I visited a supplier that builds the base and first axis of small six-axis robots for one large robot manufacturer. It needs the axis 1 motor: a 400 W, 200 V AC servo motor with holding brake and absolute encoder, 10,000 a year. Their customer reopens prices every year, so they want 170 euros ex works, then 3 per cent less each year.

Ratings are 1.27 N m at 3,000 rpm, 3.8 N m peak and 4,500 rpm top speed. The shaft takes 343 N radially at the middle of its end and 98 N axially, either way. The bearings must last 20,000 h under that at a mean 1,500 rpm. With its 24 V off, the brake must hold 2.5 N m and let the shaft rock 1.5 degrees at most. Position, turns included, must survive a power cut. The controller gives 5 V, a 3.6 V battery line and RS-485 through an M8 six-pole plug.

The arm fixes the front: flange 80 square, pilot 70 h7 and 3 high, four M5 screws on a 90 mm circle, tightened from behind. The shaft end is 16 h6, reaches 33 mm before the mounting face, and has a 5 mm keyway and an M5 end thread. Inside the pilot bore, 9 mm of depth is free for anything thicker than the shaft end. The reducer's grease lies there.

Behind the face we have 140 mm, without the mating plug. The cable outlet may reach 60 mm from the axis on one side. Mass with leads is 3 kg at most.

It must meet IP65 and run in 40 °C air. Leads get yanked, up to 50 N, and must be exchangeable without opening the motor. The power lead ends in a four-way plug, the brake lead in bare wires.

We are a motor works: 350,000 euros for tooling, and 45 minutes of hand work a motor.

**Design reasoning**

**Torque inside an 80 mm square**

1.27 N m at 314 rad/s is 399 W, so the ratings agree. Torque sizes the iron. Behind an 80 mm flange I can fit a stator ring of 72 mm. I give it a 39 bore and 28 of length, with a 38 rotor and a 0.5 gap. The rotor's volume is 31.8 cm³, so the shear at its surface is 1.27 / (2 × 31.8 cm³) = 20 kPa rated and 60 kPa at peak. That asks for neodymium. Ferrite magnets have about a third of the remanence and would need about three times the length. That adds 56 mm to a motor that already reaches 123 of the 140 allowed.

I choose ten poles and twelve slots. Eight poles would also suit twelve slots, but the winding factor drops from 0.93 to 0.87, and the rotor cogs in 24 coarse steps a turn rather than 60 fine ones.

A one-piece stator would have to be wound through slot mouths of under 2 mm, with a lane left free for the needle. I split the ring into twelve teeth, wind each in the open and weld the ring shut. Each coil has 60 turns of 0.53 wire, four coils to a phase: 240 turns × 84 mm is 20 m of wire, or 1.6 ohms. At 2.6 A the copper loses 3 × 2.6² × 1.6 = 32 W cold. Epoxy potting carries that heat toward the frame. I estimate 0.49 N m per ampere, so 7.8 A gives the peak. At 4,500 rpm the back EMF is then 0.49 × 471 / 3 = 77 V a phase, or 133 V between lines, which 200 V can drive.

Joining 24 coil ends by hand would eat into the 45 minutes. A four-layer ring board drops over 24 pins in the coil formers and makes the star.

The magnets sit on flats between ribs of a laminated core. At top speed each pulls outward with 5.3 g × 17 mm × 471² = 20 N. Glue and a 0.3 glass band hold it.

**Brake before the bearing, encoder behind it**

The brake could sit behind the rear bearing. The motor would be about as long, but the bearing span would shrink from 81.5 to about 60 mm, and lining dust would fall next to the encoder. I put the brake in the rear bracket's cup, in front of a sealed bearing.

Springs must close it, since it holds with the power off. Six springs of 0.7 wire, pressed from 13 to 9 mm, give 27.5 N each, 165 N together. The disc rubs on both sides, at mean radii of 21.75 and 21.45 mm. With a friction of 0.4 it holds 165 × 0.4 × 43.2 mm = 2.85 N m. The coil, at 360 ampere-turns, must pull the armature over 0.15 mm against 172 N. The disc slides on a square hub, and the armature's notches take its torque on three pillars. Plays of about 0.1 at both let the shaft rock about 1 degree.

**Two bearings and a thrust that changes sides**

The 343 N acts 28.25 mm before the front bearing's middle. That bearing carries 343 × 109.75 / 81.5 = 462 N, the rear one 119 N. Two nested wave washers push the rear outer ring forward with 2 × 35 N/mm × 1.6 mm = 112 N. A 98 N push on the shaft therefore leaves it seated if tolerances cost under 14 N, but a 98 N pull puts 210 N of thrust on the front bearing. A 6004 (about 9.4 kN) then sees an equivalent 640 N and lasts about 35,000 h at 1,500 rpm. A 6003 (about 6 kN) would last about 11,000, so it is out. The 6002 behind sees about 270 N and lasts over 90,000 h.

The front outer ring is clamped between the seal holder, through a shim, and an inner plate drawn up by four M2.5 screws. The rear ring slides in its bore, and an O-ring there keeps it from creeping. Steel liners in both seats would wear better, but I leave them out for the price.

The shaft is C45. Its hardening under the seal isn't in the model yet. Bending at the front bearing is 343 × 28.25 / 785 = 12 MPa. Even trebled at a notch, that is well within C45's fatigue strength of about 250 MPa.

**A housing for yearly price talks**

In iron, the frame alone would weigh 0.67 kg rather than 0.25, and with the brackets the motor would pass 3 kg. So the housing is aluminium. I considered casting frame and rear bracket in one. That saves a joint, but needs a deep die and leaves draft to turn out of a long bore. An extruded frame, sawn to 60 mm, needs only a cheap die, and a longer motor later needs no new one. Brackets and cover have pockets, pads and bosses, so at 10,000 a year they are die cast in A380, with stock only where they are machined.

The M5 mounting screws need a key from behind, so the body's corners are cut back to a cross with ribs 52 wide. Four M4 × 80 screws run through the ribs and grip 10 mm of thread in the front bracket.

The stator is 0.09 larger than its seat. With the frame at 110 °C and the iron 15 K hotter, 0.03 of that is left. Tolerances must stay inside it.

**Encoder, seals and a lead that can be swapped**

A reflective head under the board reads a glass disc across 1.7 mm. It takes 1.25 to 2.25. The disc's hub sits on a 1:10 cone, so it has no play. A ring magnet and a battery-fed counter keep the turns. The moulded base, with the board as its lid, closes the disc in.

The lip seal's open side faces the reducer's grease. O-rings seal the housing joints and the seal holder, and soft washers seal the face screws.

Leads wired straight into the motor would be cheaper, but changing one would mean opening it. Instead, six pins stand in a window of the rear bracket, and a potted outlet plugs onto them. Both cables are bought whole. A brass ring is crimped on each jacket and cast into the cap, so a pull should end in the resin. Earth has its own lug and screw on the bracket.

**Building it round the shaft**

Core, magnets, balance plates, brake hub, holding plate and front bearing go on the shaft first, then the front bracket, shim, seal holder and seal. The shaft is stood on its drive end and the potted stator lowered over the rotor. The rear bracket follows with its brake built in and lifted. The rear bearing is then pressed on, against the shaft's far end, so no force passes through the front balls. Encoder, cover and outlet close the job.

**Against the brief**

- 400 W, 1.27 and 3.8 N m, 4,500 rpm: to be tested, above all for heat in 40 °C air.
- Bearing life: met for fatigue, about 35,000 h of 20,000 by calculation. Grease life is to be worked out once the heat is known.
- Holding 2.5 N m: to be tested. It needs a friction of just over 0.35.
- Rocking: met as drawn, about 1 degree of 1.5. Tolerances must hold the hub's play under 0.18.
- Position kept through a power cut: to be tested. The model still lacks the encoder board's chips, RS-485 driver included.
- Flange, pilot, shaft end and plugs: met in nominal size, 80 square, 70 by 3 and 16 by 33. The shaft's h6 is still to be specified.
- Room before the face: met. The shaft's shoulder stands 7.5 mm out, of 9.
- Length behind the face: met, 123 mm of 140 with the socket.
- Outlet: met, 54.5 mm of 60 from the axis.
- Mass: met, under 2.6 kg of 3 by calculation.
- IP65 and the 50 N pull: to be tested.
- Lead exchange: met, two screws.
- Price, tooling and hand work: not costed. A costing must come before release. The sawn frame, the unlined seats and the ring board serve them.

Weak spots still open: the bearing seats are bare aluminium, and need liners unless a wear test clears them. The seam between frame and rear bracket runs under the outlet's gasket and is closed with liquid sealant. The encoder's small connector is rated for only 105 °C, with the frame taken at 110: its temperature must be worked out, or another type fitted. Reaching the brake means pulling the rear bearing off.

design.py (build123d, millimetres) builds the pieces and their assembly, and ends with product, the parts list, where each made piece names the folder of its shop programs. Its other words: bodies: what moves as one, the first standing still; joins: how the copies of a body hold; joints: a tree, each at 0 in the pose drawn; after: joints that move first; stops: copies that meet at the end of a range; springs: their two ends; cables: drawn only; order: each copy with the way it comes from, and how far; show: about six seconds of the product at work; part_of: the larger machine; in_place: wound, tied or threaded where it sits; yearly: how many are made in a year; spec: the ratings, loads, sizes and flows of such a product; drives: what moves each axis. Part 1 of 3:

FILE: design.py
"""Robot axis servo motor: 80 mm flange, 400 W, 12 slots and 10 poles, with holding brake and absolute encoder.

Pieces on the axis are built in the motor's frame: the origin is the middle of the mounting face, Z runs to the
rear, X to the cable outlet and Y up. Names that end in _Z are stations along that Z. Turned contours are lists of
(radius, station), with a third number where the corner is chamfered.
"""
import math

from build123d import *


# ---- Flange and body
FRAME = 80  # across the flange and the body
FLANGE_R, FLANGE_T = 7.5, 7
PILOT_D, PILOT_H = 70, 3  # 80 mm servo flange: pilot 70 h7
UNDERCUT_W, UNDERCUT_DEPTH = 0.6, 0.2  # at the pilot's root, so that the flange seats on a sharp-edged bore
MOUNT_PCD, MOUNT_D = 90, 6  # 80 mm servo flange: four holes for M5
RIB_W, RIB_R, ROOT_R = 52, 1.5, 6.5  # the cross that the cut-back corners leave
FRAME_Z, REAR_Z, COVER_Z, LID_Z = 16, 76, 85, 93  # the joints of the housing, and the cover's flat back
DOME_D, DOME_R, DOME_Z = 54, 3, 118
FRONT_PARTING_Z, PARTING_STEP, FRONT_GATE_W = 1, 0.3, 26  # the die's parting leaves a step round the flange
STOCK = 0.5  # on the faces of castings that are machined
DRAFT, CORE_DRAFT, ROOT_BLEND = 1.5, 3, 0.6
LEAD, EDGE = 0.5, 0.3  # chamfers: lead-ins, broken edges
SPIGOT_L, SPIGOT_PLAY = 4, 0.06
CORD, GROOVE_W, GROOVE_DEPTH = 1, 1.4, 0.8  # O-rings
BODY_SCREW_AT, BODY_SCREW_L = (20.5, 34.5), 80  # M4
BODY_THREAD_L, BODY_DRILL_L = 11.2, 12.8
COVER_SCREW_AT, PAD_AT, PAD_R, PAD_Z = (-22, 36), (-16, 30.5), 3, 89  # M3, on lowered pads
EJECTOR_AT, EJECTOR_D, EJECTOR_H = (27, 24.3), 5.8, 3  # bosses on the cover's back
PRY_AT, PRY_NOTCH = (FRAME / 2, -10), (6, 8, 1.2)  # two opposite notches in the cover's joint face, for a blade
LABEL_W, LABEL_L, LABEL_T, LABEL_Z = 25, 38, 0.1, 46
CLEAR = {2.5: 2.9, 3: 3.4, 4: 4.5}  # clearance holes
PITCH = {2.5: 0.45, 3: 0.5, 4: 0.7, 5: 0.8, 10: 0.75}
PLAIN_WASHER = (5, 2.7, 0.5)  # ISO 7092 for M2.5
LOCK_WASHER = {2.5: (5.1, 1, 0.6), 3: (6.2, 1.3, 0.8), 4: (7.6, 1.75, 0.9)}  # DIN 127 B: outside, width, thickness

# ---- Seal, front bearing and its clamp
HOLDER_D, HOLDER_PLAY, BOSS_D, BOSS_Z = 62.5, 0.1, 45.5, -6.5
FACE_PCD, SEALING_WASHER = 56, (5, 2.6, 0.5)  # four M2.5 screws; their holes lie inside the holder's O-ring, so each head is sealed
SEAL_D, SEAL_W = 36, 7
RECESS_Z = BOSS_Z + SEAL_W
FRONT_BEARING, FRONT_BEARING_Z = (20, 42, 12), 2  # 6004, sealed on both sides
SHIM_D, SHIM_T, NIP = 36, 0.2, 0.04  # the shim is chosen so that the holding plate bends this far before it seats, and clamps the outer ring with about 700 N
HOLDER_HOLE_D, HOLDER_WALL = 23, 1
PLATE_D, PLATE_T, PLATE_RECESS_D, PLATE_RECESS = 64, 3, 42.2, 1  # holding plate, centred on the bearing by its recess
PLATE_Z = FRONT_BEARING_Z + FRONT_BEARING[2] - NIP - PLATE_RECESS
FRONT_CUP_D, FRONT_HUB_D, FRONT_WEB_Z, SPOKE_W = 68, 48, 4, 6.5
LIGHTENING = [(5.8, 13.5, (-21.3, 34.6)), (3.4, 10, (-14.6, 36.3)), (3.4, 10, (14.6, 36.3))]  # diameter, depth, place

# ---- Stator
SLOTS, SHEET, LAYERS = 12, 0.5, 56
CORE_Z, CORE_L = 23, SHEET * LAYERS
STATOR_SEAT_D, REAR_SEAT_D, SHRINK = 72, 71, 0.09  # 0.03 of the shrink is left with the frame at 110 C
STATOR_BORE_D, TOOTH_W, TOOTH_R = 39, 6, 0.4
SHOE_ANGLE, SHOE_T, SHOE_X, YOKE_X = 12.3, 0.8, 21.2, 31.5
KEY_R, KEY_AT = 0.6, 34.3  # rib and groove between neighbouring teeth
BACK_NOTCH_W, BACK_NOTCH_DEPTH = 2, 0.8  # in each tooth's back, for the winder's chuck and the key that clocks the ring to the frame's flats
LINER_T, LINER_GAP, LINER_DRAFT, SADDLE_T, CHEEK_H, POST_H = 1.05, 0.05, 0.5, 1.2, 5.8, 4.6
PIN_R, PIN_ANGLE, PIN_D, PIN_L, PIN_DEPTH, PIN_PRESS, POST_D = 32, 7.5, 1, 6.2, 3, 0.01, 2.6
CHEEK_GATE_W, CHEEK_GATE_H, GATE_STUB = 1, 0.9, 0.5  # in the middle of the insulator's inner cheek, where the resin covers its stub by 1.1
WIRE_D, PAPER_T = 0.53, 0.13
BOARD_T = 1.6
RING_BOARD_D, RING_BOARD_HOLE_D, PIN_HOLE_D = 70, 42, 1.2
LEAD_HOLE_D = 1.3
RING_BOARD_Z = CORE_Z + CORE_L + CHEEK_H
RESIN_BORE_D, RESIN_FRONT_D, RESIN_END_Z, RESIN_BAR = 39.2, 67.4, 60.1, 1.7  # the potting covers the pins' tips by 1.3

# ---- Rotor
POLES, AIR_GAP, BAND_T = 10, 0.5, 0.3
ROTOR_D = STATOR_BORE_D - 2 * AIR_GAP
ROTOR_CORE_D, MAGNET_SEAT_X, MAGNET_W, MAGNET_PLAY = 34, 15.7, 9, 0.1
SEAT_D, PRESS, BEARING_PRESS = 20, 0.04, 0.01
CORE_BORE_D, CORE_KEY_W, CORE_KEY_X, CORE_KEY_PLAY = 20.1, 3, 9.1, 0.04  # the core is keyed and bonded to the shaft
BALANCE_D, BALANCE_T = 37, 3

# ---- Shaft
TIP_Z, SHOULDER_Z, TIP_D = -33, -7.5, 16
KEYWAY_W, KEYWAY_DEPTH, KEYWAY_L, KEYWAY_ANGLE = 5, 3, 23, -9  # DIN 6885 for a 16 shaft
TIP_THREAD_L, TIP_DRILL_L, TIP_SINK_D = 12, 15, 6.4  # M5
TRACK_D, TRACK_END_Z = 19.9, 0.8  # DIN 3760: 20 h11, taken low so that the bearing passes over the seal's track without touching
COLLAR_D, NECK_D, WAIST_D = 25, 19.6, 17.6
TAIL_D, TAIL_TAPER, TAIL_Z, END_Z = 8, 1 / 10, 94.5, 99.5  # the encoder hub's cone
END_THREAD_L, END_DRILL_L, END_SINK_D = 8, 10, 4  # M3

# ---- Brake
BRAKE_D, BRAKE_PCD, BRAKE_BORE_D, BRAKE_FLAT_X = 66.3, 56, 20, 26  # the terminal header lies along the flat
YOKE_BORE_D = 18.6  # when the rear bracket is pulled off with its brake, the yoke's back strips the bearing by both rings, with no load on the balls
WEB_Z, YOKE_L, BRAKE_GAP = 82, 12.3, 0.15
BRAKE_PLATE_T = 2.9  # armature, friction disc and fixed plate alike
YOKE_Z = WEB_Z - YOKE_L
ARMATURE_Z = YOKE_Z - BRAKE_GAP - BRAKE_PLATE_T
DISC_Z = ARMATURE_Z - BRAKE_PLATE_T
FIXED_PLATE_Z = DISC_Z - BRAKE_PLATE_T
POCKET_ID, POCKET_OD, POCKET_DEPTH, POTTING_T, LEAD_SLOT_W = 30, 48, 8.5, 0.5, 6
PILLAR_D, PILLAR_BORE_D, PILLAR_PLAY, PILLAR_ANGLE = 5, 3.2, 0.1, 65
DOWEL_D, DOWEL_L, DOWEL_ANGLE, DOWEL_HOLE_D = 3, 6, 125, 3.2  # clocks the yoke in the rear bracket
SPRINGS, SPRING_ANGLE, SPRING_D, SPRING_WIRE, SPRING_L, SPRING_FREE, SPRING_POCKET_D = 6, 15, 4.4, 0.7, 9, 13, 4.7  # one on each side of a pillar
DISC_D, LINING_ID, LINING_H, DISC_BOSS_D, DISC_BOSS_L = 49, 38, 0.3, 36, 3
FIXED_HOLE_D, SINK_D = 36.8, 6.8  # the hole keeps the disc's boss within the hub's lead-in
HUB_AF, HUB_R, HUB_PLAY, HUB_BORE_D, HUB_Z, HUB_L = 24, 3, 0.1, 18, 59.5, 6.3  # with the pillars' play, 1 degree of backlash

# ---- Rear bracket inside
REAR_BEARING, REAR_BEARING_Z = (15, 32, 9), 85  # 6002, sealed on both sides
WAVE_OD, WAVE_ID, WAVE_T, WAVE_H, WAVE_FREE = 31.6, 26.4, 0.4, 1.4, 3  # two nested washers of 35 N/mm push 112 N, more than the rated thrust
WAVE_Z = REAR_BEARING_Z + REAR_BEARING[2]
SUPPORT, SUPPORT_Z = (31.9, 22, 0.5), WAVE_Z + WAVE_H + WAVE_T
CLIP_T, CLIP_GROOVE_D, CLIP_GROOVE_W, CLIP_EDGE = 1.2, 33.7, 1.3, 2.6  # DIN 472 for a 32 bore
CLIP_B, CLIP_LUG, CLIP_GAP, CLIP_HOLE_D = 3.2, 5.4, 6.6, 2.5
CLIP_Z = SUPPORT_Z + SUPPORT[2]
REAR_CUP_D, REAR_HUB_D, ENCODER_Z = 66.5, 39, CLIP_Z + CLIP_T + CLIP_EDGE
REAR_LIGHTENING = [(3.8, 7.5, (-16.8, 35.6)), (3.4, 7.5, (14.6, 36))]
COVER_SEAT_D, COVER_RING_ID, COVER_SPIGOT_L, COVER_WALL = 68, 63.5, 3.5, 2
WINDOW_W, WINDOW_H, WINDOW_X, WINDOW_LAND = 21.6, 4.3, 29, 1
WINDOW_Z = REAR_Z + WINDOW_LAND + WINDOW_H / 2
EARTH_R, EARTH_ANGLE, EARTH_BOSS_D, EARTH_BOSS_H, EARTH_RELIEF_D = 29.5, 34, 6.5, 2.5, 7.6  # the lug lies on the motor side of the web
LUG_T, LUG_ANGLE, LUG_REACH, LUG_H = 0.8, -42, 5.2, 6.5

# ---- Terminals. In their frame X runs along the row of ways, Y to the rear from the window's middle, and Z out from the axis
WAYS = {"W": -8.5, "U": -4.8, "V": -1.1, "earth": 2.6, "brake plus": 5.7, "brake minus": 8.5}  # 2.5 of creepage between the phases, 3 to the housing
WAY_X, WAY_TIP_X, WAY_PIN_D, WAY_BEND_R = 29.5, 39, 1, 1.5  # each pin runs along the brake's flat, then out through the window
PHASE_TIP_Z, SOLDER_TIP_Z = 59.6, 71.5
BLOCK_W, BLOCK_BACK, BLOCK_FRONT, BLOCK_Z, BLOCK_RIB_T = 22, 1.5, 1.7, (75, 81.6), 1.5  # the header's body, behind and before its pins
LEG_MARGIN, LEG_Z = 1.6, 63.3  # its leg sheathes the three phases as far as the stator
TERMINAL_PLAY, SHOULDER_X, TONGUE_W, TONGUE_T, TONGUE_H = 0.1, 33.6, 19.2, 2.2, 1.5
SOCKET_CONTACT_D, STATOR_SOCKET_L, OUTLET_SOCKET_L, SOCKET_LIP, LIP_HOLE_D = 1.9, 4, 6.3, 0.8, 1.2
POWER_BARREL_D, BRAKE_BARREL_D = 1.4, 0.7  # the bores of the crimp barrels, for 0.75 and 0.14 mm2
WELL_Z, WELL_DEPTH, WELL_WALL = 62.9, 5, 1.2  # in the stator's potting; it guides the leg before the pins meet their sockets
INSERT_HEAD_W, INSERT_HEAD_T, INSERT_EAR_T = 23.3, 1.2, 1.4

# ---- Encoder
ENCODER_D, ENCODER_PCD, ENCODER_WALL, ENCODER_POST_D, ENCODER_BOSS_D = 47, 41, 1.5, 5.4, 6.5
ENCODER_PILOT_L, ENCODER_PILOT_PLAY, ENCODER_BOARD_Z = 2.3, 0.15, 105
PEG_D, PEG_PLAY, PEG_POST_D, PEG_ANGLES = 2, 0.05, 3.2, (60, 180)  # pilot and two pegs place the read head within 0.25; it bears 0.4
ENCODER_THREAD_L, ENCODER_DRILL_L = 5.5, 7
TRACK_X, SENSOR_H, READ_GAP = -10.7, 0.9, 1.7  # the reflective read head takes a gap of 1.25 to 2.25
CODE_DISC_D, CODE_BORE_D, CODE_DISC_T, CODE_PLAY = 26, 11.6, 1, 0.1  # the play lets the track be centred optically, to 0.005, before the glue is cured
CODE_DISC_Z = ENCODER_BOARD_Z - SENSOR_H - READ_GAP - CODE_DISC_T
CODE_HUB_D, CODE_FLANGE_D, CODE_FLANGE_T, CODE_WEB_T, CODE_SINK_D, DRAW = 12, 16, 0.8, 1.2, 6, 0.5  # DRAW: free length at each end of the cone
CONE_PRESS = 0.03  # the hub's cone is bored this much under the shaft's, so that its screw, tightened to 0.6 N m, draws it to its station
TURN_MAGNET_D, TURN_MAGNET_T, TURN_SENSOR_R = 15, 1, 10
CODE_HUB_Z, CODE_FLOOR_Z, CODE_TOP_Z = TAIL_Z + DRAW, END_Z + DRAW, CODE_DISC_Z + CODE_DISC_T + TURN_MAGNET_T
CODE_SCREW_Z = CODE_FLOOR_Z + CODE_WEB_T
SOCKET_D, SOCKET_TAIL, SOCKET_CUP_L, SOCKET_BOSS_D, SOCKET_Z = 10, 6, 2, 17, 120  # M8 socket with an M10 x 0.75 thread
HEADER_Y, HEADER_MOUTH, HEADER_W, HEADER_L, HEADER_H, HEADER_PITCH = 15, 2.45, 10.75, 4.05, 4.25, 1.25  # JST GH, six ways
NOSE_W, NOSE_H, NOSE_L, HEADER_PLUG_L = 8.75, 2.6, 3.2, 5.7

# ---- Cable outlet; its X runs to the rear and its Z out from the frame
CAP_Z, CAP_L, CAP_W, CAP_H, CAP_SHOULDER, CAP_RIDGE_W, CAP_BACK_L = 66, 17, 27, 13, 5.5, 16, 5
CAP_CHAMFER, CAP_BACK_CHAMFER, CAP_NOTCH = 2, 2.5, (0.7, 9, 0.8)
CAP_WALL, CAP_DRAFT = 1.7, 1
CAP_SCREW_AT, SCALLOP_D = (7, 10.4), 5.8  # M2.5
CAP_THREAD_L, CAP_DRILL_L = 3.7, 4.7  # blind, over the rear O-ring's seat
SPACER_D, SPACER_BORE_D, CAP_BOSS_D = 4, 2.7, 6.2  # the screws clamp through brass, which sets the gasket's squeeze
GASKET_T, GASKET_FREE, GASKET_WINDOW_W = 1.5, 2, 14  # thick enough to take up the rear bracket's draft
POWER_D, POWER_H, BRAKE_CABLE_D, BRAKE_CABLE_H = 7.6, 6, 4.5, 7.5
BUSH_WALL, BUSH_SQUEEZE, BUSH_FLANGE, BUSH_FLANGE_T = 0.8, 0.25, 0.7, 1.5
FERRULE_L, FERRULE_T, JACKET_L = 2, 0.4, 5.8  # a ring is crimped on each jacket, whose end lies this far inside the cap
CORE_D, BRAKE_LEAD_D = 1.8, 1

# ---- Cable ends, in the product's frame
PLUG_AT, PLUG_HEADING, PLUG_W, PLUG_L, PLUG_PITCH = (111.3, -8, 6), 47, 9.8, 22, 4.14
POWER_SLEEVE_AT, POWER_SLEEVE_HEADING, POWER_SLEEVE_L = (78, -43, 4.3), 41, 21
BRAKE_SLEEVE_AT, BRAKE_SLEEVE_HEADING, BRAKE_SLEEVE_L = (36, -76.5, 2.8), -15, 19
SLEEVE_T, SLEEVE_NECK_L = 0.5, 4.5

BASE = (Align.CENTER, Align.CENTER, Align.MIN)


def polar(radius, angle):
    return radius * math.cos(math.radians(angle)), radius * math.sin(math.radians(angle))


def circle_of(diameter, count, start=0):
    return [polar(diameter / 2, start + 360 * k / count) for k in range(count)]


def pinwheel(x, y):
    """A place on one rib, and the same place on the other three."""
    return [(x, y), (-y, x), (-x, -y), (y, -x)]


def chamfered(contour):
    """The contour with its chamfers drawn out."""
    points = []
    for k, (r, z, *size) in enumerate(contour):
        if not size:
            points.append((r, z))
            continue
        for other in (contour[k - 1], contour[(k + 1) % len(contour)]):
            share = size[0] / math.dist((r, z), other[:2])
            points.append((r + (other[0] - r) * share, z + (other[1] - z) * share))
    return points


def half_section(*contours):
    """The closed sketch through turned contours, to be revolved about Z."""
    points = [p for contour in contours for p in chamfered(contour)]
    with BuildSketch(Plane.XZ) as sketch:
        with BuildLine():
            Polyline(*[p for k, p in enumerate(points) if p != points[k - 1]], close=True)
        make_face()
    return sketch.sketch


def ring(outside, inside, z=0):
    with BuildSketch(Plane.XY.offset(z)) as sketch:
        Circle(outside / 2)
        Circle(inside / 2, mode=Mode.SUBTRACT)
    return sketch.sketch


def discs(diameter, z, places=((0, 0),)):
    with BuildSketch(Plane.XY.offset(z)) as sketch:
        with Locations(*places):
            Circle(diameter / 2)
    return sketch.sketch


def cross(z):
    """The body's outline: a square with its corners cut back for the mounting screws."""
    with BuildSketch(Plane.XY.offset(z)) as sketch:
        Rectangle(FRAME, RIB_W)
        Rectangle(RIB_W, FRAME)
        fillet([v for v in sketch.vertices() if math.isclose(abs(v.X), abs(v.Y))], ROOT_R)
        fillet([v for v in sketch.vertices() if math.isclose(max(abs(v.X), abs(v.Y)), FRAME / 2)], RIB_R)
    return sketch.sketch


def groove(seat_d, z):
    """The O-ring groove of a spigot that goes into seat_d."""
    return half_section([(seat_d / 2 - GROOVE_DEPTH, z - GROOVE_W / 2), (seat_d / 2, z - GROOVE_W / 2), (seat_d / 2, z + GROOVE_W / 2), (seat_d / 2 - GROOVE_DEPTH, z + GROOVE_W / 2)])


def tapped(size, thread_l, drill_l):
    """A blind tapped hole that runs from the origin along +Z and ends in the drill's point."""
    core = (size - PITCH[size]) / 2
    point = core * math.tan(math.radians(20))
    with BuildPart() as hole:
        revolve(half_section([(0, 0), (size / 2, 0), (size / 2, thread_l), (core, thread_l), (core, drill_l - point), (0, drill_l)]), Axis.Z)
    return hole.part


def steel(sketch, depth, radius=0.8, draft=CORE_DRAFT):
    """A drafted core of a die or mould with a rounded end, from the sketch along Z."""
    with BuildPart() as core:
        extrude(sketch, amount=depth, taper=draft)
        fillet(core.edges().group_by(Axis.Z)[-1 if depth > 0 else 0], radius)
    return core.part


def facing_front(z, places):
    """Places on a rear face, with +Z turned to the front."""
    return [Location((x, y, z), (180, 0, 0)) for x, y in places]


BODY_SCREWS, COVER_SCREWS = pinwheel(*BODY_SCREW_AT), pinwheel(*COVER_SCREW_AT)
MOUNT_HOLES, FACE_SCREWS = circle_of(MOUNT_PCD, 4, 45), circle_of(FACE_PCD, 4)
PILLARS, DOWEL = circle_of(BRAKE_PCD, 3, PILLAR_ANGLE), polar(BRAKE_PCD / 2, DOWEL_ANGLE)
SPRING_SEATS = [seat for side in (-1, 1) for seat in circle_of(BRAKE_PCD, SPRINGS // 2, PILLAR_ANGLE + side * SPRING_ANGLE)]
PEGS = [polar(ENCODER_PCD / 2, angle) for angle in PEG_ANGLES]
ENCODER_SCREWS, EARTH_SCREW = circle_of(ENCODER_PCD, 3), polar(EARTH_R, EARTH_ANGLE)
CAP_SCREWS = [(CAP_SCREW_AT[0], side * CAP_SCREW_AT[1]) for side in (1, -1)]
PINS = [polar(PIN_R, side * PIN_ANGLE) for side in (-1, 1)]  # start and finish of a coil
HOLDER_RING_Z, FRONT_RING_Z = (RECESS_Z - PILOT_H) / 2, FRAME_Z + SPIGOT_L / 2 - EDGE
REAR_RING_Z, COVER_RING_Z = REAR_Z - SPIGOT_L / 2 + EDGE, COVER_Z + COVER_SPIGOT_L / 2 - EDGE
BEARING_RING_Z = REAR_BEARING_Z + REAR_BEARING[2] / 2  # an O-ring keeps the sliding outer ring from creeping
SWING_R = 55  # just outside the flange's corners


# ======== Housing

FRONT_FACE = [(HOLDER_D / 2 + EDGE, -PILOT_H), (PILOT_D / 2, -PILOT_H, LEAD), (PILOT_D / 2, 0), (SWING_R, 0)]
FRONT_SPIGOT = [(FRONT_CUP_D / 2 + EDGE, FRAME_Z + SPIGOT_L), ((STATOR_SEAT_D - SPIGOT_PLAY) / 2, FRAME_Z + SPIGOT_L, LEAD), ((STATOR_SEAT_D - SPIGOT_PLAY) / 2, FRAME_Z), (SWING_R, FRAME_Z)]
FRONT_CUP = [(FRONT_CUP_D / 2 + EDGE, FRAME_Z + SPIGOT_L), (FRONT_CUP_D / 2, FRAME_Z + SPIGOT_L - EDGE), (FRONT_CUP_D / 2, PLATE_Z), (FRONT_BEARING[1] / 2 + LEAD, PLATE_Z), (FRONT_BEARING[1] / 2, PLATE_Z - LEAD)]
FRONT_BORE = [(HOLDER_D / 2 + EDGE, -PILOT_H), (HOLDER_D / 2, -PILOT_H + EDGE), (HOLDER_D / 2, RECESS_Z), (FRONT_BEARING[1] / 2, RECESS_Z, LEAD), (FRONT_BEARING[1] / 2, PLATE_Z - LEAD)]


def front_bracket_casting():
    with BuildPart() as casting:
        with BuildSketch(Plane.XY.offset(FRONT_PARTING_Z)):
            RectangleRounded(FRAME, FRAME, FLANGE_R)
        extrude(amount=FLANGE_T - FRONT_PARTING_Z, taper=DRAFT)
        with BuildSketch(Plane.XY.offset(FRONT_PARTING_Z)):
            RectangleRounded(FRAME - 2 * PARTING_STEP, FRAME - 2 * PARTING_STEP, FLANGE_R - PARTING_STEP)
            Rectangle(FRAME / 2, FRONT_GATE_W + 2 * LEAD, align=(Align.MIN, Align.CENTER))  # flush where the gate joins
        extrude(amount=-FRONT_PARTING_Z - STOCK, taper=CORE_DRAFT)
        extrude(cross(FRONT_PARTING_Z), amount=FRAME_Z + STOCK - FRONT_PARTING_Z, taper=DRAFT)
        extrude(discs(PILOT_D + 2.5 * STOCK, -STOCK), amount=-PILOT_H, taper=CORE_DRAFT)
        extrude(discs(STATOR_SEAT_D + 2.5 * STOCK, FRAME_Z + STOCK), amount=SPIGOT_L, taper=CORE_DRAFT)
        # cored recesses and bearing bore
        extrude(discs(HOLDER_D - STOCK, -PILOT_H - STOCK), amount=PILOT_H + RECESS_Z, taper=CORE_DRAFT + 1, mode=Mode.SUBTRACT)
        extrude(discs(FRONT_CUP_D - STOCK, FRAME_Z + SPIGOT_L + STOCK), amount=PLATE_Z - FRAME_Z - SPIGOT_L, taper=CORE_DRAFT + 1, mode=Mode.SUBTRACT)
        extrude(discs(FRONT_BEARING[1] - STOCK, PLATE_Z + STOCK), amount=RECESS_Z - PLATE_Z - 2 * STOCK, taper=2.5, mode=Mode.SUBTRACT)
        # four pockets between the spokes that carry the face screws
        with BuildSketch(Plane.XY.offset(PLATE_Z + STOCK), mode=Mode.PRIVATE) as pockets:
            add(ring(FRONT_CUP_D - 1.4, FRONT_HUB_D))
            with PolarLocations(FACE_PCD / 2, 4):
                Trapezoid(SPOKE_W + 5, 12, 66, rotation=-90, mode=Mode.SUBTRACT)
            fillet(pockets.vertices(), 1.4)
        add(steel(pockets.sketch, FRONT_WEB_Z - PLATE_Z - STOCK, 0.6), mode=Mode.SUBTRACT)
        # the ribs' corners are cored: a lead for each body screw, and lightening holes
        extrude(discs(3.1, FRAME_Z + STOCK, BODY_SCREWS), amount=-8, taper=CORE_DRAFT, mode=Mode.SUBTRACT)
        for diameter, depth, place in LIGHTENING:
            add(steel(discs(diameter, FRAME_Z + STOCK, pinwheel(*place)), -depth), mode=Mode.SUBTRACT)
        extrude(discs(MOUNT_D - STOCK, FLANGE_T, MOUNT_HOLES), amount=-FLANGE_T - STOCK, taper=CORE_DRAFT + 1, mode=Mode.SUBTRACT)
    return casting.part


def mounting_face(inset=0.0):
    """The outline that the flange's drafted rim leaves on the turned face."""
    inset += PARTING_STEP + FRONT_PARTING_Z * math.tan(math.radians(CORE_DRAFT))
    with BuildSketch() as outline:
        RectangleRounded(FRAME - 2 * inset, FRAME - 2 * inset, FLANGE_R - inset)
    return outline.sketch


def make_front_bracket():
    with BuildPart() as rim:  # what breaking the mounting face's edge takes off
        extrude(discs(2 * SWING_R, 0), amount=FRONT_PARTING_Z)
        extrude(mounting_face(EDGE), amount=FRONT_PARTING_Z, taper=-45, mode=Mode.SUBTRACT)
    with BuildPart() as bracket:
        add(front_bracket_casting())
        revolve(half_section(FRONT_FACE, FRONT_SPIGOT[::-1], FRONT_CUP, FRONT_BORE[::-1]), Axis.Z, mode=Mode.INTERSECT)
        add(rim.part, mode=Mode.SUBTRACT)
        revolve(groove(STATOR_SEAT_D, FRONT_RING_Z), Axis.Z, mode=Mode.SUBTRACT)
        extrude(ring(PILOT_D + 1, PILOT_D - 2 * UNDERCUT_DEPTH), amount=-UNDERCUT_W, mode=Mode.SUBTRACT)
        extrude(discs(MOUNT_D, 0, MOUNT_HOLES), amount=FLANGE_T, mode=Mode.SUBTRACT)
        with Locations(*MOUNT_HOLES, *facing_front(FLANGE_T, MOUNT_HOLES)):  # both mouths are broken
            Cone(MOUNT_D / 2 + EDGE, MOUNT_D / 2, EDGE, align=BASE, mode=Mode.SUBTRACT)
        extrude(discs(CLEAR[2.5], RECESS_Z, FACE_SCREWS), amount=PLATE_Z - RECESS_Z, mode=Mode.SUBTRACT)
        with Locations(*facing_front(FRAME_Z, BODY_SCREWS)):
            add(tapped(4, BODY_THREAD_L, BODY_DRILL_L + 1), mode=Mode.SUBTRACT)
    return bracket.part


HOLDER_END_Z = FRONT_BEARING_Z - SHIM_T
HOLDER_FRONT = [(SEAL_D / 2 + EDGE, BOSS_Z), (BOSS_D / 2, BOSS_Z, LEAD), (BOSS_D / 2, -PILOT_H), ((HOLDER_D - HOLDER_PLAY) / 2, -PILOT_H, EDGE), ((HOLDER_D - HOLDER_PLAY) / 2, RECESS_Z - LEAD)]
HOLDER_BACK = [(SHIM_D / 2, HOLDER_END_Z), ((FRONT_BEARING[1] - SPIGOT_PLAY) / 2, HOLDER_END_Z, EDGE), ((FRONT_BEARING[1] - SPIGOT_PLAY) / 2, RECESS_Z), ((HOLDER_D - HOLDER_PLAY) / 2 - LEAD, RECESS_Z), ((HOLDER_D - HOLDER_PLAY) / 2, RECESS_Z - LEAD)]
HOLDER_RELIEF = [(SHIM_D / 2, HOLDER_END_Z), (SHIM_D / 2 - 1, RECESS_Z + HOLDER_WALL), (HOLDER_HOLE_D / 2, RECESS_Z + HOLDER_WALL)]
HOLDER_BORE = [(SEAL_D / 2 + EDGE, BOSS_Z), (SEAL_D / 2, BOSS_Z + 0.8), (SEAL_D / 2, RECESS_Z), (HOLDER_HOLE_D / 2, RECESS_Z), (HOLDER_HOLE_D / 2, RECESS_Z + HOLDER_WALL)]


def make_seal_holder():
    with BuildPart() as holder:
        revolve(half_section(HOLDER_FRONT, HOLDER_BACK[::-1], HOLDER_RELIEF, HOLDER_BORE[::-1]), Axis.Z)
        revolve(groove(HOLDER_D, HOLDER_RING_Z), Axis.Z, mode=Mode.SUBTRACT)
        extrude(discs(CLEAR[2.5], -PILOT_H, FACE_SCREWS), amount=PILOT_H + RECESS_Z, mode=Mode.SUBTRACT)
    return holder.part


PLATE_BORE = [(PLATE_RECESS_D / 2 + EDGE, 0), (PLATE_RECESS_D / 2, EDGE), (PLATE_RECESS_D / 2, PLATE_RECESS), (SHIM_D / 2, PLATE_RECESS)]


def make_holding_plate():
    with BuildPart() as plate:
        revolve(half_section(PLATE_BORE, [(SHIM_D / 2, PLATE_T), (PLATE_D / 2, PLATE_T), (PLATE_D / 2, 0)]), Axis.Z)
        extrude(discs(2.5, 0, FACE_SCREWS), amount=PLATE_T, mode=Mode.SUBTRACT)
    return plate.part


FRAME_BORE = [(STATOR_SEAT_D / 2 + LEAD, FRAME_Z), (STATOR_SEAT_D / 2, FRAME_Z + 1), (STATOR_SEAT_D / 2, CORE_Z + CORE_L), (REAR_SEAT_D / 2, CORE_Z + CORE_L), (REAR_SEAT_D / 2, REAR_Z - 1), (REAR_SEAT_D / 2 + LEAD, REAR_Z)]
RELIEF_W = 1.5  # undercut at the stator's shoulder


def make_frame():
    with BuildPart() as frame:
        extrude(cross(FRAME_Z), amount=REAR_Z - FRAME_Z)
        chamfer(frame.edges().group_by(Axis.Z)[0], EDGE)  # this edge stands over the front bracket's draft; the rear one lies flush, and runs under the outlet's gasket
        extrude(discs(CLEAR[4], FRAME_Z, BODY_SCREWS), amount=REAR_Z - FRAME_Z, mode=Mode.SUBTRACT)
        revolve(half_section([(0, FRAME_Z)], FRAME_BORE, [(0, REAR_Z)]), Axis.Z, mode=Mode.SUBTRACT)
        extrude(discs(STATOR_SEAT_D + 2 * EDGE, CORE_Z + CORE_L), amount=-RELIEF_W, mode=Mode.SUBTRACT)
        with Locations(*[Location((FRAME / 2, y, CAP_Z + x), (0, -90, 0)) for x, y in CAP_SCREWS]):
            add(tapped(2.5, CAP_THREAD_L, CAP_DRILL_L), mode=Mode.SUBTRACT)
    return frame.part


REAR_BORE_R = REAR_BEARING[1] / 2 + 0.005  # the bearing goes in from behind, once the bracket is on
REAR_SPIGOT = [(REAR_CUP_D / 2 + EDGE, REAR_Z - SPIGOT_L), ((REAR_SEAT_D - SPIGOT_PLAY) / 2, REAR_Z - SPIGOT_L, LEAD), ((REAR_SEAT_D - SPIGOT_PLAY) / 2, REAR_Z), (SWING_R, REAR_Z)]
REAR_BACK = [(REAR_BORE_R + LEAD, ENCODER_Z), (BRAKE_PCD / 2, ENCODER_Z), (BRAKE_PCD / 2, COVER_Z + COVER_SPIGOT_L), ((COVER_SEAT_D - SPIGOT_PLAY) / 2, COVER_Z + COVER_SPIGOT_L, LEAD), ((COVER_SEAT_D - SPIGOT_PLAY) / 2, COVER_Z), (SWING_R, COVER_Z)]
REAR_BORE = [(REAR_CUP_D / 2 + EDGE, REAR_Z - SPIGOT_L), (REAR_CUP_D / 2, REAR_Z - SPIGOT_L + EDGE), (REAR_CUP_D / 2, WEB_Z),
             (REAR_BORE_R, WEB_Z, LEAD), (REAR_BORE_R, ENCODER_Z - LEAD)]
CORES_MEET_Z = (WEB_Z + ENCODER_Z) / 2


def rear_bracket_casting():
    with BuildPart() as casting:
        extrude(cross(REAR_Z - STOCK), amount=COVER_Z - REAR_Z + 2 * STOCK, taper=DRAFT)
        extrude(discs(REAR_SEAT_D + 2.5 * STOCK, REAR_Z - STOCK), amount=-SPIGOT_L, taper=CORE_DRAFT)
        extrude(discs(COVER_SEAT_D + 2.5 * STOCK, COVER_Z + STOCK), amount=COVER_SPIGOT_L, taper=CORE_DRAFT)
        extrude(discs(COVER_RING_ID + 0.6, COVER_Z + STOCK + COVER_SPIGOT_L), amount=-COVER_SPIGOT_L - STOCK, taper=CORE_DRAFT + 2, mode=Mode.SUBTRACT)
        with BuildSketch(Plane.XY.offset(COVER_Z)) as hub:
            Circle(REAR_HUB_D / 2)
            with Locations(*ENCODER_SCREWS):
                Circle(ENCODER_BOSS_D / 2)
            fillet([v for v in hub.vertices() if abs(v.Y) > 1 and math.hypot(v.X, v.Y) < ENCODER_PCD / 2], 1.5)
        extrude(amount=ENCODER_Z + STOCK - COVER_Z, taper=DRAFT)
        fillet(casting.edges().filter_by(lambda edge: math.isclose(edge.center().Z, COVER_Z) and math.isclose(edge.position_at(0).Z, COVER_Z)), ROOT_BLEND)
        extrude(discs(EARTH_BOSS_D, COVER_Z, [EARTH_SCREW]), amount=EARTH_BOSS_H, taper=CORE_DRAFT + 3)
        # the cores that form the brake's cup and the bearing bore
        extrude(discs(REAR_CUP_D - STOCK, REAR_Z - SPIGOT_L - STOCK), amount=WEB_Z - REAR_Z + SPIGOT_L, taper=CORE_DRAFT + 0.1, mode=Mode.SUBTRACT)
        for end_z in (WEB_Z - STOCK, ENCODER_Z + STOCK):
            extrude(discs(REAR_BEARING[1] - STOCK, end_z), amount=CORES_MEET_Z - end_z, taper=CORE_DRAFT + 0.1, mode=Mode.SUBTRACT)
        for diameter, depth, place in REAR_LIGHTENING:
            add(steel(discs(diameter, REAR_Z - STOCK, pinwheel(*place)), depth), mode=Mode.SUBTRACT)
        extrude(discs(CLEAR[4] - EDGE, COVER_Z + STOCK, BODY_SCREWS), amount=REAR_Z - COVER_Z - 2 * STOCK, taper=CORE_DRAFT, mode=Mode.SUBTRACT)
    return casting.part


def make_rear_bracket():
    with BuildPart() as bracket:
        add(rear_bracket_casting())
        revolve(half_section(REAR_SPIGOT, REAR_BACK[::-1], REAR_BORE[::-1]), Axis.Z, mode=Mode.INTERSECT)
        revolve(groove(REAR_SEAT_D, REAR_RING_Z), Axis.Z, mode=Mode.SUBTRACT)
        revolve(groove(COVER_SEAT_D, COVER_RING_Z), Axis.Z, mode=Mode.SUBTRACT)
        extrude(discs(CLEAR[4], REAR_Z, BODY_SCREWS), amount=COVER_Z - REAR_Z, mode=Mode.SUBTRACT)
        extrude(discs(3, REAR_Z, COVER_SCREWS), amount=COVER_Z - REAR_Z, mode=Mode.SUBTRACT)
        extrude(discs(CLEAR[3], WEB_Z, PILLARS), amount=COVER_Z - WEB_Z, mode=Mode.SUBTRACT)
        extrude(discs(DOWEL_D, WEB_Z, [DOWEL]), amount=COVER_Z - WEB_Z, mode=Mode.SUBTRACT)
        extrude(discs(3, WEB_Z, [EARTH_SCREW]), amount=COVER_Z + EARTH_BOSS_H - WEB_Z, mode=Mode.SUBTRACT)
        extrude(discs(REAR_BEARING[1] + 2 * GROOVE_DEPTH, BEARING_RING_Z), amount=GROOVE_W / 2, both=True, mode=Mode.SUBTRACT)
        extrude(discs(CLIP_GROOVE_D, CLIP_Z + CLIP_T), amount=-CLIP_GROOVE_W, mode=Mode.SUBTRACT)
        with Locations(*facing_front(ENCODER_Z, ENCODER_SCREWS)):
            add(tapped(2.5, ENCODER_THREAD_L, ENCODER_DRILL_L), mode=Mode.SUBTRACT)
        for x, taper in ((WINDOW_X, 0), (FRAME / 2 - LEAD, -45)):  # the window for the terminals, and its lead-in
            with BuildSketch(Plane.YZ.offset(x)):
                with Locations((0, WINDOW_Z)):
                    SlotOverall(WINDOW_W, WINDOW_H)
            extrude(amount=FRAME / 2 - x, taper=taper, mode=Mode.SUBTRACT)
    return bracket.part


COVER_BORE = [(SWING_R, COVER_Z), (COVER_SEAT_D / 2, COVER_Z, LEAD), (COVER_SEAT_D / 2, PAD_Z), (COVER_RING_ID / 2 - 1, PAD_Z)]


def pry_notches():
    with BuildPart() as notches:
        with BuildSketch(Plane.XY.offset(COVER_Z - STOCK)):
            with Locations(*pinwheel(*PRY_AT)[::2]):
                RectangleRounded(*PRY_NOTCH[:2], 1)
        extrude(amount=PRY_NOTCH[2] + STOCK, taper=3 * CORE_DRAFT)
    return notches.part


def encoder_cover_casting():
    with BuildPart() as casting:
        extrude(cross(COVER_Z - STOCK), amount=LID_Z - COVER_Z + STOCK, taper=DRAFT + 0.3)
        with BuildSketch(Plane.XY.offset(PAD_Z)):  # lowered pads for the screws
            with PolarLocations(0, 4):
                with Locations(PAD_AT):
                    RectangleRounded(RIB_W / 4 + PAD_R, RIB_W / 4 + PAD_R, PAD_R, align=(Align.MAX, Align.MIN))
        extrude(amount=LID_Z - PAD_Z, taper=-CORE_DRAFT, mode=Mode.SUBTRACT)
        extrude(discs(EJECTOR_D, LID_Z, pinwheel(*EJECTOR_AT)), amount=EJECTOR_H, taper=CORE_DRAFT)
        extrude(discs(DOME_D, LID_Z), amount=DOME_Z - LID_Z, taper=DRAFT + 0.3)
        fillet(casting.edges().group_by(Axis.Z)[-1], DOME_R)
        fillet(casting.edges().filter_by(GeomType.CIRCLE).filter_by(lambda edge: math.isclose(edge.radius, DOME_D / 2)), 1.5)
        extrude(discs(SOCKET_BOSS_D, DOME_Z), amount=SOCKET_Z - DOME_Z, taper=CORE_DRAFT + 1)
        fillet(casting.edges().filter_by(GeomType.CIRCLE).filter_by(lambda edge: math.isclose(edge.radius, SOCKET_BOSS_D / 2)), ROOT_BLEND)
        inner_r, foot_z, top_z = DOME_D / 2 - COVER_WALL, LID_Z - COVER_WALL, DOME_Z - COVER_WALL
        with BuildSketch(Plane.XZ) as room:
            with BuildLine():
                Polyline((0, COVER_Z - STOCK), (COVER_SEAT_D / 2 - EDGE, COVER_Z - STOCK), (COVER_SEAT_D / 2 - 2 * EDGE, PAD_Z - STOCK), (COVER_RING_ID / 2, PAD_Z - STOCK),
                         (COVER_RING_ID / 2 - EDGE, foot_z), (inner_r, foot_z), (inner_r - 0.9, top_z),
                         (SOCKET_D / 2 - 0.6, top_z), (SOCKET_D / 2 - 1, SOCKET_Z), (0, SOCKET_Z), close=True)
            make_face()
            fillet([v for v in room.vertices() if v.X > SOCKET_D and min(abs(v.Y - foot_z), abs(v.Y - top_z)) < 0.01], 1)
        revolve(axis=Axis.Z, mode=Mode.SUBTRACT)
        add(steel(discs(8.3, COVER_Z - STOCK, BODY_SCREWS), 6.2, draft=CORE_DRAFT + 1), mode=Mode.SUBTRACT)  # room for the body screws' heads
        extrude(discs(CLEAR[3] + 0.7, COVER_Z - STOCK, COVER_SCREWS), amount=PAD_Z - COVER_Z + STOCK, taper=CORE_DRAFT + 1.5, mode=Mode.SUBTRACT)
        add(pry_notches(), mode=Mode.SUBTRACT)
    return casting.part


def make_encoder_cover():
    with BuildPart() as cover:
        add(encoder_cover_casting())
        revolve(half_section(COVER_BORE, [(COVER_RING_ID / 2 - 1, COVER_Z - 1), (SWING_R, COVER_Z - 1)]), Axis.Z, mode=Mode.SUBTRACT)
        extrude(discs(SOCKET_D, SOCKET_Z), amount=DOME_Z - COVER_WALL - SOCKET_Z, mode=Mode.SUBTRACT)
    return cover.part


# ======== Stator

def make_stator_lamination():
    seam, outer_r, bore_r = 180 / SLOTS, (STATOR_SEAT_D + SHRINK) / 2, STATOR_BORE_D / 2
    with BuildPart() as lamination:
        with BuildSketch() as tooth:
            with BuildLine():
                ThreePointArc(polar(outer_r, -seam), (outer_r, 0), polar(outer_r, seam))
                for side in (1, -1):
                    Polyline(polar(outer_r, side * seam), (YOKE_X, side * YOKE_X * math.tan(math.radians(seam))), (YOKE_X, side * TOOTH_W / 2), (SHOE_X, side * TOOTH_W / 2),
                             polar(bore_r + SHOE_T, side * SHOE_ANGLE), polar(bore_r, side * SHOE_ANGLE))
                ThreePointArc(polar(bore_r, -SHOE_ANGLE), (bore_r, 0), polar(bore_r, SHOE_ANGLE))
            make_face()
            fillet([v for v in tooth.vertices() if math.isclose(abs(v.Y), TOOTH_W / 2)], TOOTH_R)
            with Locations(polar(KEY_AT, seam)):
                Circle(KEY_R - 0.02)
            with Locations(polar(KEY_AT, -seam)):
                Circle(KEY_R, mode=Mode.SUBTRACT)
            with Locations((outer_r, 0)):
                RectangleRounded(2 * BACK_NOTCH_DEPTH, BACK_NOTCH_W, TOOTH_R, mode=Mode.SUBTRACT)
        extrude(amount=SHEET)
    return lamination.part


def slot_edge(x):
    """How far a tooth's insulator and coil may reach toward the neighbour's."""
    return x * math.tan(math.radians(180 / SLOTS)) - 0.25


LINER_X0, LINER_X1, LINER_Y = SHOE_X + LINER_GAP, YOKE_X - LINER_GAP, TOOTH_W / 2 + LINER_GAP
BOBBIN_X0, BOBBIN_X1, BOBBIN_Y = LINER_X0 + LINER_T, LINER_X1 - LINER_T, LINER_Y + LINER_T
COIL_X0, COIL_X1, COIL_Y, COIL_L = BOBBIN_X0 + PAPER_T, BOBBIN_X1 - PAPER_T, BOBBIN_Y + PAPER_T, CORE_L + 2 * SADDLE_T
CHEEKS = [(LINER_X0, 2 * slot_edge(LINER_X0), CHEEK_H), (BOBBIN_X1, 2 * slot_edge(BOBBIN_X1), POST_H), (BOBBIN_X1, 4, CHEEK_H)]  # place, width, height; the board lies on the tall ones


def make_insulator():
    """Half a bobbin: its saddle lies on the tooth's end at z = 0, and its two skirts line the slots to the middle."""
    inner_y, outer_y = slot_edge(LINER_X0), slot_edge(BOBBIN_X1)
    with BuildPart() as insulator:
        with BuildSketch():  # skirts
            Polygon((LINER_X0, LINER_Y), (LINER_X1 - TOOTH_R, LINER_Y), (LINER_X1, LINER_Y + TOOTH_R), (LINER_X1, outer_y), (BOBBIN_X1, outer_y), (BOBBIN_X1, BOBBIN_Y),
                    (BOBBIN_X0, BOBBIN_Y), (BOBBIN_X0, inner_y), (LINER_X0, inner_y), align=None)
            mirror(about=Plane.XZ)
        extrude(amount=LINER_GAP - CORE_L / 2, taper=LINER_DRAFT)
        with BuildSketch(Plane.YZ.offset(BOBBIN_X0 - LINER_T / 2)) as saddle:
            Rectangle(2 * BOBBIN_Y, SADDLE_T, align=(Align.CENTER, Align.MIN))
            fillet(saddle.vertices().group_by(Axis.Y)[-1], 1)
        extrude(amount=BOBBIN_X1 - BOBBIN_X0 + LINER_T)
        for x, width, height in CHEEKS:
            with BuildSketch():
                with Locations((x + LINER_T / 2, 0)):
                    Rectangle(LINER_T, width)
            extrude(amount=height, taper=LINER_DRAFT)
        extrude(discs(POST_D, 0, PINS), amount=POST_H, taper=LINER_DRAFT)
        extrude(discs(PIN_D - PIN_PRESS, POST_H, PINS), amount=-PIN_DEPTH, mode=Mode.SUBTRACT)
    return insulator.part


def make_slot_paper():
    """About the middle of the stack. It lines one side of the bobbin across the joint of its halves, and is folded shut over the coil to part it from the next phase."""
    with BuildPart() as paper:
        with BuildSketch():  # its two flaps overlap; drawn as one wall
            Polygon((BOBBIN_X0, BOBBIN_Y), (BOBBIN_X1, BOBBIN_Y), (BOBBIN_X1, slot_edge(BOBBIN_X1) + PAPER_T), (BOBBIN_X0, slot_edge(BOBBIN_X0) + PAPER_T), align=None)
            Polygon((COIL_X0, COIL_Y), (COIL_X1, COIL_Y), (COIL_X1, slot_edge(COIL_X1)), (COIL_X0, slot_edge(COIL_X0)), align=None, mode=Mode.SUBTRACT)
        extrude(amount=CORE_L / 2, both=True)
    return paper.part


def winding(x0, x1):
    """The outside of a coil between those two depths, about the middle of the stack."""
    with BuildPart() as outside:
        for x in (x0, x1):
            build = slot_edge(x) - COIL_Y
            with BuildSketch(Plane.YZ.offset(x)):
                RectangleRounded(2 * (COIL_Y + build), COIL_L + 2 * build, 1 + build)
        loft(ruled=True)
    return outside.part


def wire_wraps():
    """Both ends of a coil, wrapped on their pins."""
    with BuildSketch(Plane.XY.offset(CORE_L / 2 + POST_H)) as wraps:
        with Locations(*PINS):
            Circle(PIN_D / 2 + WIRE_D)
            Rectangle(2.5, WIRE_D, align=(Align.MAX, Align.CENTER))
    return wraps.sketch


def make_coil():
    # 60 turns in six ordered layers, drawn as the room that they fill
    with BuildPart() as coil:
        add(winding(COIL_X0, COIL_X1))
        with BuildSketch(Plane.YZ.offset(COIL_X0)):
            RectangleRounded(2 * COIL_Y, COIL_L, 1)
        extrude(amount=COIL_X1 - COIL_X0, mode=Mode.SUBTRACT)
        extrude(wire_wraps(), amount=WIRE_D)
        extrude(discs(PIN_D + 0.04, CORE_L / 2 + POST_H, PINS), amount=WIRE_D, mode=Mode.SUBTRACT)
    return coil.part


def make_terminal_pin():  # the knurl on its foot is left plain
    with BuildPart() as pin:
        revolve(half_section([(0, 0), (PIN_D / 2, 0, 0.2), (PIN_D / 2, PIN_L, 0.2), (0, PIN_L)]), Axis.Z)
    return pin.part


COIL_PADS = [polar(PIN_R, 360 / SLOTS * k + side * PIN_ANGLE) for k in range(SLOTS) for side in (-1, 1)]
LEAD_PADS = {phase: (WAY_X, WAYS[phase]) for phase in "UVW"}


def make_connection_board():
    with BuildPart() as board:
        extrude(ring(RING_BOARD_D, RING_BOARD_HOLE_D), amount=BOARD_T)
        extrude(discs(PIN_HOLE_D, 0, COIL_PADS), amount=BOARD_T, mode=Mode.SUBTRACT)
        extrude(discs(LEAD_HOLE_D, 0, LEAD_PADS.values()), amount=BOARD_T, mode=Mode.SUBTRACT)
    return board.part


def wound_tooth_room():
    """The room that one tooth's coil, cheeks, posts and pins take in the resin, about the middle of the stack."""
    with BuildPart() as room:
        add(winding(BOBBIN_X0, BOBBIN_X1))
        for x, width, height in CHEEKS:
            with Locations((x + LINER_T / 2, 0, 0)):
                Box(LINER_T, width, CORE_L + 2 * height)
        with Locations((LINER_X0 - GATE_STUB / 2, 0, 0)):  # the stubs of both insulators' gates
            Box(GATE_STUB, CHEEK_GATE_W, CORE_L + 2 * CHEEK_GATE_H)
        extrude(discs(POST_D, 0, PINS), amount=CORE_L / 2 + POST_H, both=True)
        extrude(wire_wraps(), amount=WIRE_D)
        extrude(discs(PIN_D, CORE_L / 2 + POST_H, PINS), amount=PIN_L - PIN_DEPTH)
    return room.part


LEG_Y0, LEG_Y1 = WAYS["W"] - LEG_MARGIN, WAYS["V"] + LEG_MARGIN


def leg_section(z, play):
    """The section of the terminal header's leg, with that play all round."""
    with BuildSketch(Plane.XY.offset(z)) as section:
        with Locations((WAY_X + (BLOCK_FRONT - BLOCK_BACK) / 2, (LEG_Y0 + LEG_Y1) / 2)):
            Rectangle(BLOCK_BACK + BLOCK_FRONT + 2 * play, LEG_Y1 - LEG_Y0 + 2 * play)
    return section.sketch

def make_stator_potting():
    """Cast in the frame under vacuum, round a mandrel: it encloses coils, pins and board, and forms the well for the phases."""
    # it also fills the slots and the fine gaps between wire, paper and bobbin, where it is not drawn
    board_top, mouth_z = RING_BOARD_Z + BOARD_T, WELL_Z + WELL_DEPTH
    with BuildPart() as potting:
        extrude(ring(RESIN_FRONT_D, RESIN_BORE_D, CORE_Z), amount=-CHEEK_H)
        extrude(ring(REAR_SEAT_D, RESIN_BORE_D, CORE_Z + CORE_L), amount=RESIN_END_Z - CORE_Z - CORE_L)
        with BuildSketch(Plane.XY.offset(CORE_Z)):  # in the slots' mouths
            with PolarLocations(RESIN_BORE_D / 2, SLOTS, 180 / SLOTS):
                Rectangle(RESIN_BAR, RESIN_BAR, align=(Align.MIN, Align.CENTER))
        extrude(amount=CORE_L)
        with BuildSketch(Plane.XY.offset(RESIN_END_Z)):  # the well's boss, against the frame
            with Locations((WAY_X - BLOCK_BACK - TERMINAL_PLAY - WELL_WALL, (LEG_Y0 + LEG_Y1) / 2)):
                RectangleRounded(FRAME / 4, LEG_Y1 - LEG_Y0 + 2 * (TERMINAL_PLAY + WELL_WALL), 1, align=(Align.MIN, Align.CENTER))
            Circle(REAR_SEAT_D / 2, mode=Mode.INTERSECT)
        extrude(amount=mouth_z - RESIN_END_Z)
        extrude(leg_section(WELL_Z, TERMINAL_PLAY), amount=WELL_DEPTH, mode=Mode.SUBTRACT)
        extrude(leg_section(mouth_z, TERMINAL_PLAY + LEAD), amount=-LEAD, taper=45, mode=Mode.SUBTRACT)
        with Locations((0, 0, CORE_Z + CORE_L / 2)):
            with PolarLocations(0, SLOTS):
                add(wound_tooth_room(), mode=Mode.SUBTRACT)
        extrude(ring(RING_BOARD_D, RING_BOARD_HOLE_D, RING_BOARD_Z), amount=BOARD_T, mode=Mode.SUBTRACT)
        extrude(discs(SOCKET_CONTACT_D, board_top, LEAD_PADS.values()), amount=STATOR_SOCKET_L, mode=Mode.SUBTRACT)
        extrude(discs(LIP_HOLE_D, board_top, LEAD_PADS.values()), amount=WELL_Z - board_top, mode=Mode.SUBTRACT)
    return potting.part


# ======== Rotor

def cone_r(z, press=0.0):
    """The radius of the shaft's tail at that station; the encoder hub's bore is tighter by its press."""
    return (TAIL_D - press - TAIL_TAPER * (z - TAIL_Z)) / 2


JOURNAL_D, REAR_JOURNAL_D, CORE_SEAT_D, HUB_SEAT_D = FRONT_BEARING[0] + BEARING_PRESS, REAR_BEARING[0] + BEARING_PRESS, SEAT_D + PRESS, HUB_BORE_D + PRESS
COLLAR_Z, CORE_SEAT_Z, NECK_Z, WAIST_Z = FRONT_BEARING_Z + FRONT_BEARING[2], CORE_Z - BALANCE_T, CORE_Z + CORE_L + BALANCE_T + LEAD, HUB_Z + HUB_L + LEAD
CORE_KEYWAY = (CORE_Z - LEAD, HUB_Z + LEAD)  # the centres of its ends; it opens over the brake hub's seat
SHAFT_FRONT = [(0, TIP_Z), (TIP_D / 2, TIP_Z, EDGE), (TIP_D / 2, SHOULDER_Z), (TRACK_D / 2 - LEAD, SHOULDER_Z), (TRACK_D / 2, SHOULDER_Z + 1.2), (TRACK_D / 2, TRACK_END_Z),
               (JOURNAL_D / 2, TRACK_END_Z + LEAD), (JOURNAL_D / 2, COLLAR_Z), (COLLAR_D / 2 - EDGE, COLLAR_Z), (COLLAR_D / 2, COLLAR_Z + EDGE)]
SHAFT_REAR = [(0, END_Z), (cone_r(END_Z) - EDGE, END_Z), (cone_r(END_Z - EDGE), END_Z - EDGE), (TAIL_D / 2, TAIL_Z), (REAR_JOURNAL_D / 2, TAIL_Z, LEAD), (REAR_JOURNAL_D / 2, REAR_BEARING_Z), (WAIST_D / 2, REAR_BEARING_Z),
              (WAIST_D / 2, WAIST_Z + LEAD), (HUB_SEAT_D / 2, WAIST_Z), (HUB_SEAT_D / 2, HUB_Z), (NECK_D / 2, HUB_Z), (NECK_D / 2, NECK_Z + LEAD), (CORE_SEAT_D / 2, NECK_Z),
              (CORE_SEAT_D / 2, CORE_SEAT_Z), (COLLAR_D / 2, CORE_SEAT_Z, EDGE), (COLLAR_D / 2, COLLAR_Z + EDGE)]


def make_shaft():
    with BuildPart() as shaft:
        revolve(half_section(SHAFT_FRONT, SHAFT_REAR[::-1]), Axis.Z)
        with BuildSketch(Plane.YZ.offset(TIP_D / 2 - KEYWAY_DEPTH)):
            with Locations((0, TIP_Z)):
                SlotOverall(2 * KEYWAY_L, KEYWAY_W, rotation=90)
        extrude(amount=KEYWAY_DEPTH, mode=Mode.SUBTRACT)
        with BuildSketch(Plane.YZ.offset(CORE_KEY_X)):
            with Locations((0, sum(CORE_KEYWAY) / 2)):
                SlotCenterToCenter(CORE_KEYWAY[1] - CORE_KEYWAY[0], CORE_KEY_W, rotation=90)
        extrude(amount=CORE_SEAT_D / 2 - CORE_KEY_X, mode=Mode.SUBTRACT)
        with Locations((0, 0, TIP_Z)):
            add(tapped(5, TIP_THREAD_L, TIP_DRILL_L), mode=Mode.SUBTRACT)
            Cone(TIP_SINK_D / 2, 0, TIP_SINK_D / 2 / math.tan(math.radians(30)), align=BASE, mode=Mode.SUBTRACT)
        with Locations(*facing_front(END_Z, [(0, 0)])):
            add(tapped(3, END_THREAD_L, END_DRILL_L), mode=Mode.SUBTRACT)
            Cone(END_SINK_D / 2, 0, END_SINK_D / 2 / math.tan(math.radians(30)), align=BASE, mode=Mode.SUBTRACT)
    return shaft.part


def make_rotor_lamination():
    with BuildPart() as lamination:
        with BuildSketch():
            add(ring(ROTOR_CORE_D, CORE_BORE_D))
            with Locations((CORE_KEY_X + 0.1, 0)):  # the key
                RectangleRounded(CORE_KEY_W, CORE_KEY_W - CORE_KEY_PLAY, SHEET / 2, align=(Align.MIN, Align.CENTER))
            with PolarLocations(MAGNET_SEAT_X, POLES):  # flats for the magnets, with locating ribs between
                Rectangle(5, MAGNET_W + MAGNET_PLAY, align=(Align.MIN, Align.CENTER), mode=Mode.SUBTRACT)
        extrude(amount=SHEET)
    return lamination.part


def make_magnet():
    with BuildPart() as magnet:
        with BuildSketch():
            Circle(ROTOR_D / 2 - BAND_T)
            with Locations((MAGNET_SEAT_X, 0)):
                Rectangle(5, MAGNET_W, align=(Align.MIN, Align.CENTER), mode=Mode.INTERSECT)
        extrude(amount=CORE_L)
    return magnet.part


def tube(outside, inside, length):
    with BuildPart() as part:
        extrude(ring(outside, inside), amount=length)
    return part.part


def make_magnet_band():
    return tube(ROTOR_D, ROTOR_D - 2 * BAND_T, CORE_L)


def make_balance_plate():
    with BuildPart() as plate:
        revolve(half_section([(SEAT_D / 2, 0, LEAD), (BALANCE_D / 2, 0), (BALANCE_D / 2, BALANCE_T), (SEAT_D / 2, BALANCE_T)]), Axis.Z)
    return plate.part


# ======== Brake

def brake_outline(bore, z=0):
    with BuildSketch(Plane.XY.offset(z)) as outline:
        Circle(BRAKE_D / 2)
        with Locations((BRAKE_FLAT_X, 0)):
            Rectangle(BRAKE_D, BRAKE_D, align=(Align.MIN, Align.CENTER), mode=Mode.SUBTRACT)
        fillet([v for v in outline.vertices() if math.isclose(v.X, BRAKE_FLAT_X)], 3)
        Circle(bore / 2, mode=Mode.SUBTRACT)
    return outline.sketch


def yoke_compact(stock=0.0):
    """The yoke as it is pressed, with stock on its two faces."""
    with BuildPart() as yoke:
        with BuildSketch(Plane.XY.offset(-stock)) as outline:
            add(brake_outline(YOKE_BORE_D))
            with Locations(EARTH_SCREW):  # room for the earth screw
                Circle(EARTH_RELIEF_D / 2, mode=Mode.SUBTRACT)
                Rectangle(EARTH_RELIEF_D, EARTH_RELIEF_D, rotation=EARTH_ANGLE, align=(Align.MIN, Align.CENTER), mode=Mode.SUBTRACT)
            fillet([v for v in outline.vertices() if math.dist((v.X, v.Y), EARTH_SCREW) < EARTH_RELIEF_D and (math.isclose(v.X, BRAKE_FLAT_X) or math.isclose(math.hypot(v.X, v.Y), BRAKE_D / 2))], 1)
        extrude(amount=YOKE_L + 2 * stock)
        extrude(ring(POCKET_OD, POCKET_ID, -stock), amount=POCKET_DEPTH + stock, mode=Mode.SUBTRACT)
        with BuildSketch(Plane.XY.offset(-stock)):  # slot for the coil's leads
            with Locations((POCKET_OD / 2 - 4, (WAYS["brake plus"] + WAYS["brake minus"]) / 2)):
                RectangleRounded(BRAKE_D - POCKET_OD, LEAD_SLOT_W, 1, align=(Align.MIN, Align.CENTER))
        extrude(amount=YOKE_L + 2 * stock, mode=Mode.SUBTRACT)
    return yoke.part


SPRING_POCKET_L = SPRING_L - BRAKE_GAP


def make_brake_yoke():
    with BuildPart() as yoke:
        add(yoke_compact())
        extrude(discs(SPRING_POCKET_D, 0, SPRING_SEATS), amount=SPRING_POCKET_L, mode=Mode.SUBTRACT)
        extrude(discs(3, 0, PILLARS), amount=YOKE_L, mode=Mode.SUBTRACT)
        extrude(discs(DOWEL_HOLE_D, 0, [DOWEL]), amount=YOKE_L, mode=Mode.SUBTRACT)
    return yoke.part


def make_brake_coil():
    return tube(POCKET_OD - 2 * POTTING_T, POCKET_ID + 2 * POTTING_T, POCKET_DEPTH - 2 * POTTING_T)


def make_coil_potting():
    with BuildPart() as potting:
        extrude(ring(POCKET_OD - 0.04, POCKET_ID + 0.04, EDGE), amount=POCKET_DEPTH - EDGE)
        with Locations((0, 0, 2 * POTTING_T)):
            add(make_brake_coil(), mode=Mode.SUBTRACT)
    return potting.part


def armature_outline():
    with BuildSketch() as outline:
        add(brake_outline(BRAKE_BORE_D))
        with PolarLocations(BRAKE_PCD / 2 + PILLAR_D, 3, PILLAR_ANGLE):  # notches that take the torque on the pillars
            SlotCenterToCenter(2 * PILLAR_D, PILLAR_D + PILLAR_PLAY, mode=Mode.SUBTRACT)
    return outline.sketch


def make_armature():
    with BuildPart() as armature:
        extrude(armature_outline(), amount=BRAKE_PLATE_T)
    return armature.part


def make_fixed_plate():
    with BuildPart() as plate:
        extrude(brake_outline(FIXED_HOLE_D), amount=BRAKE_PLATE_T)
        with Locations(*facing_front(0, PILLARS)):
            CounterSinkHole(CLEAR[3] / 2, SINK_D / 2, counter_sink_angle=90)
    return plate.part
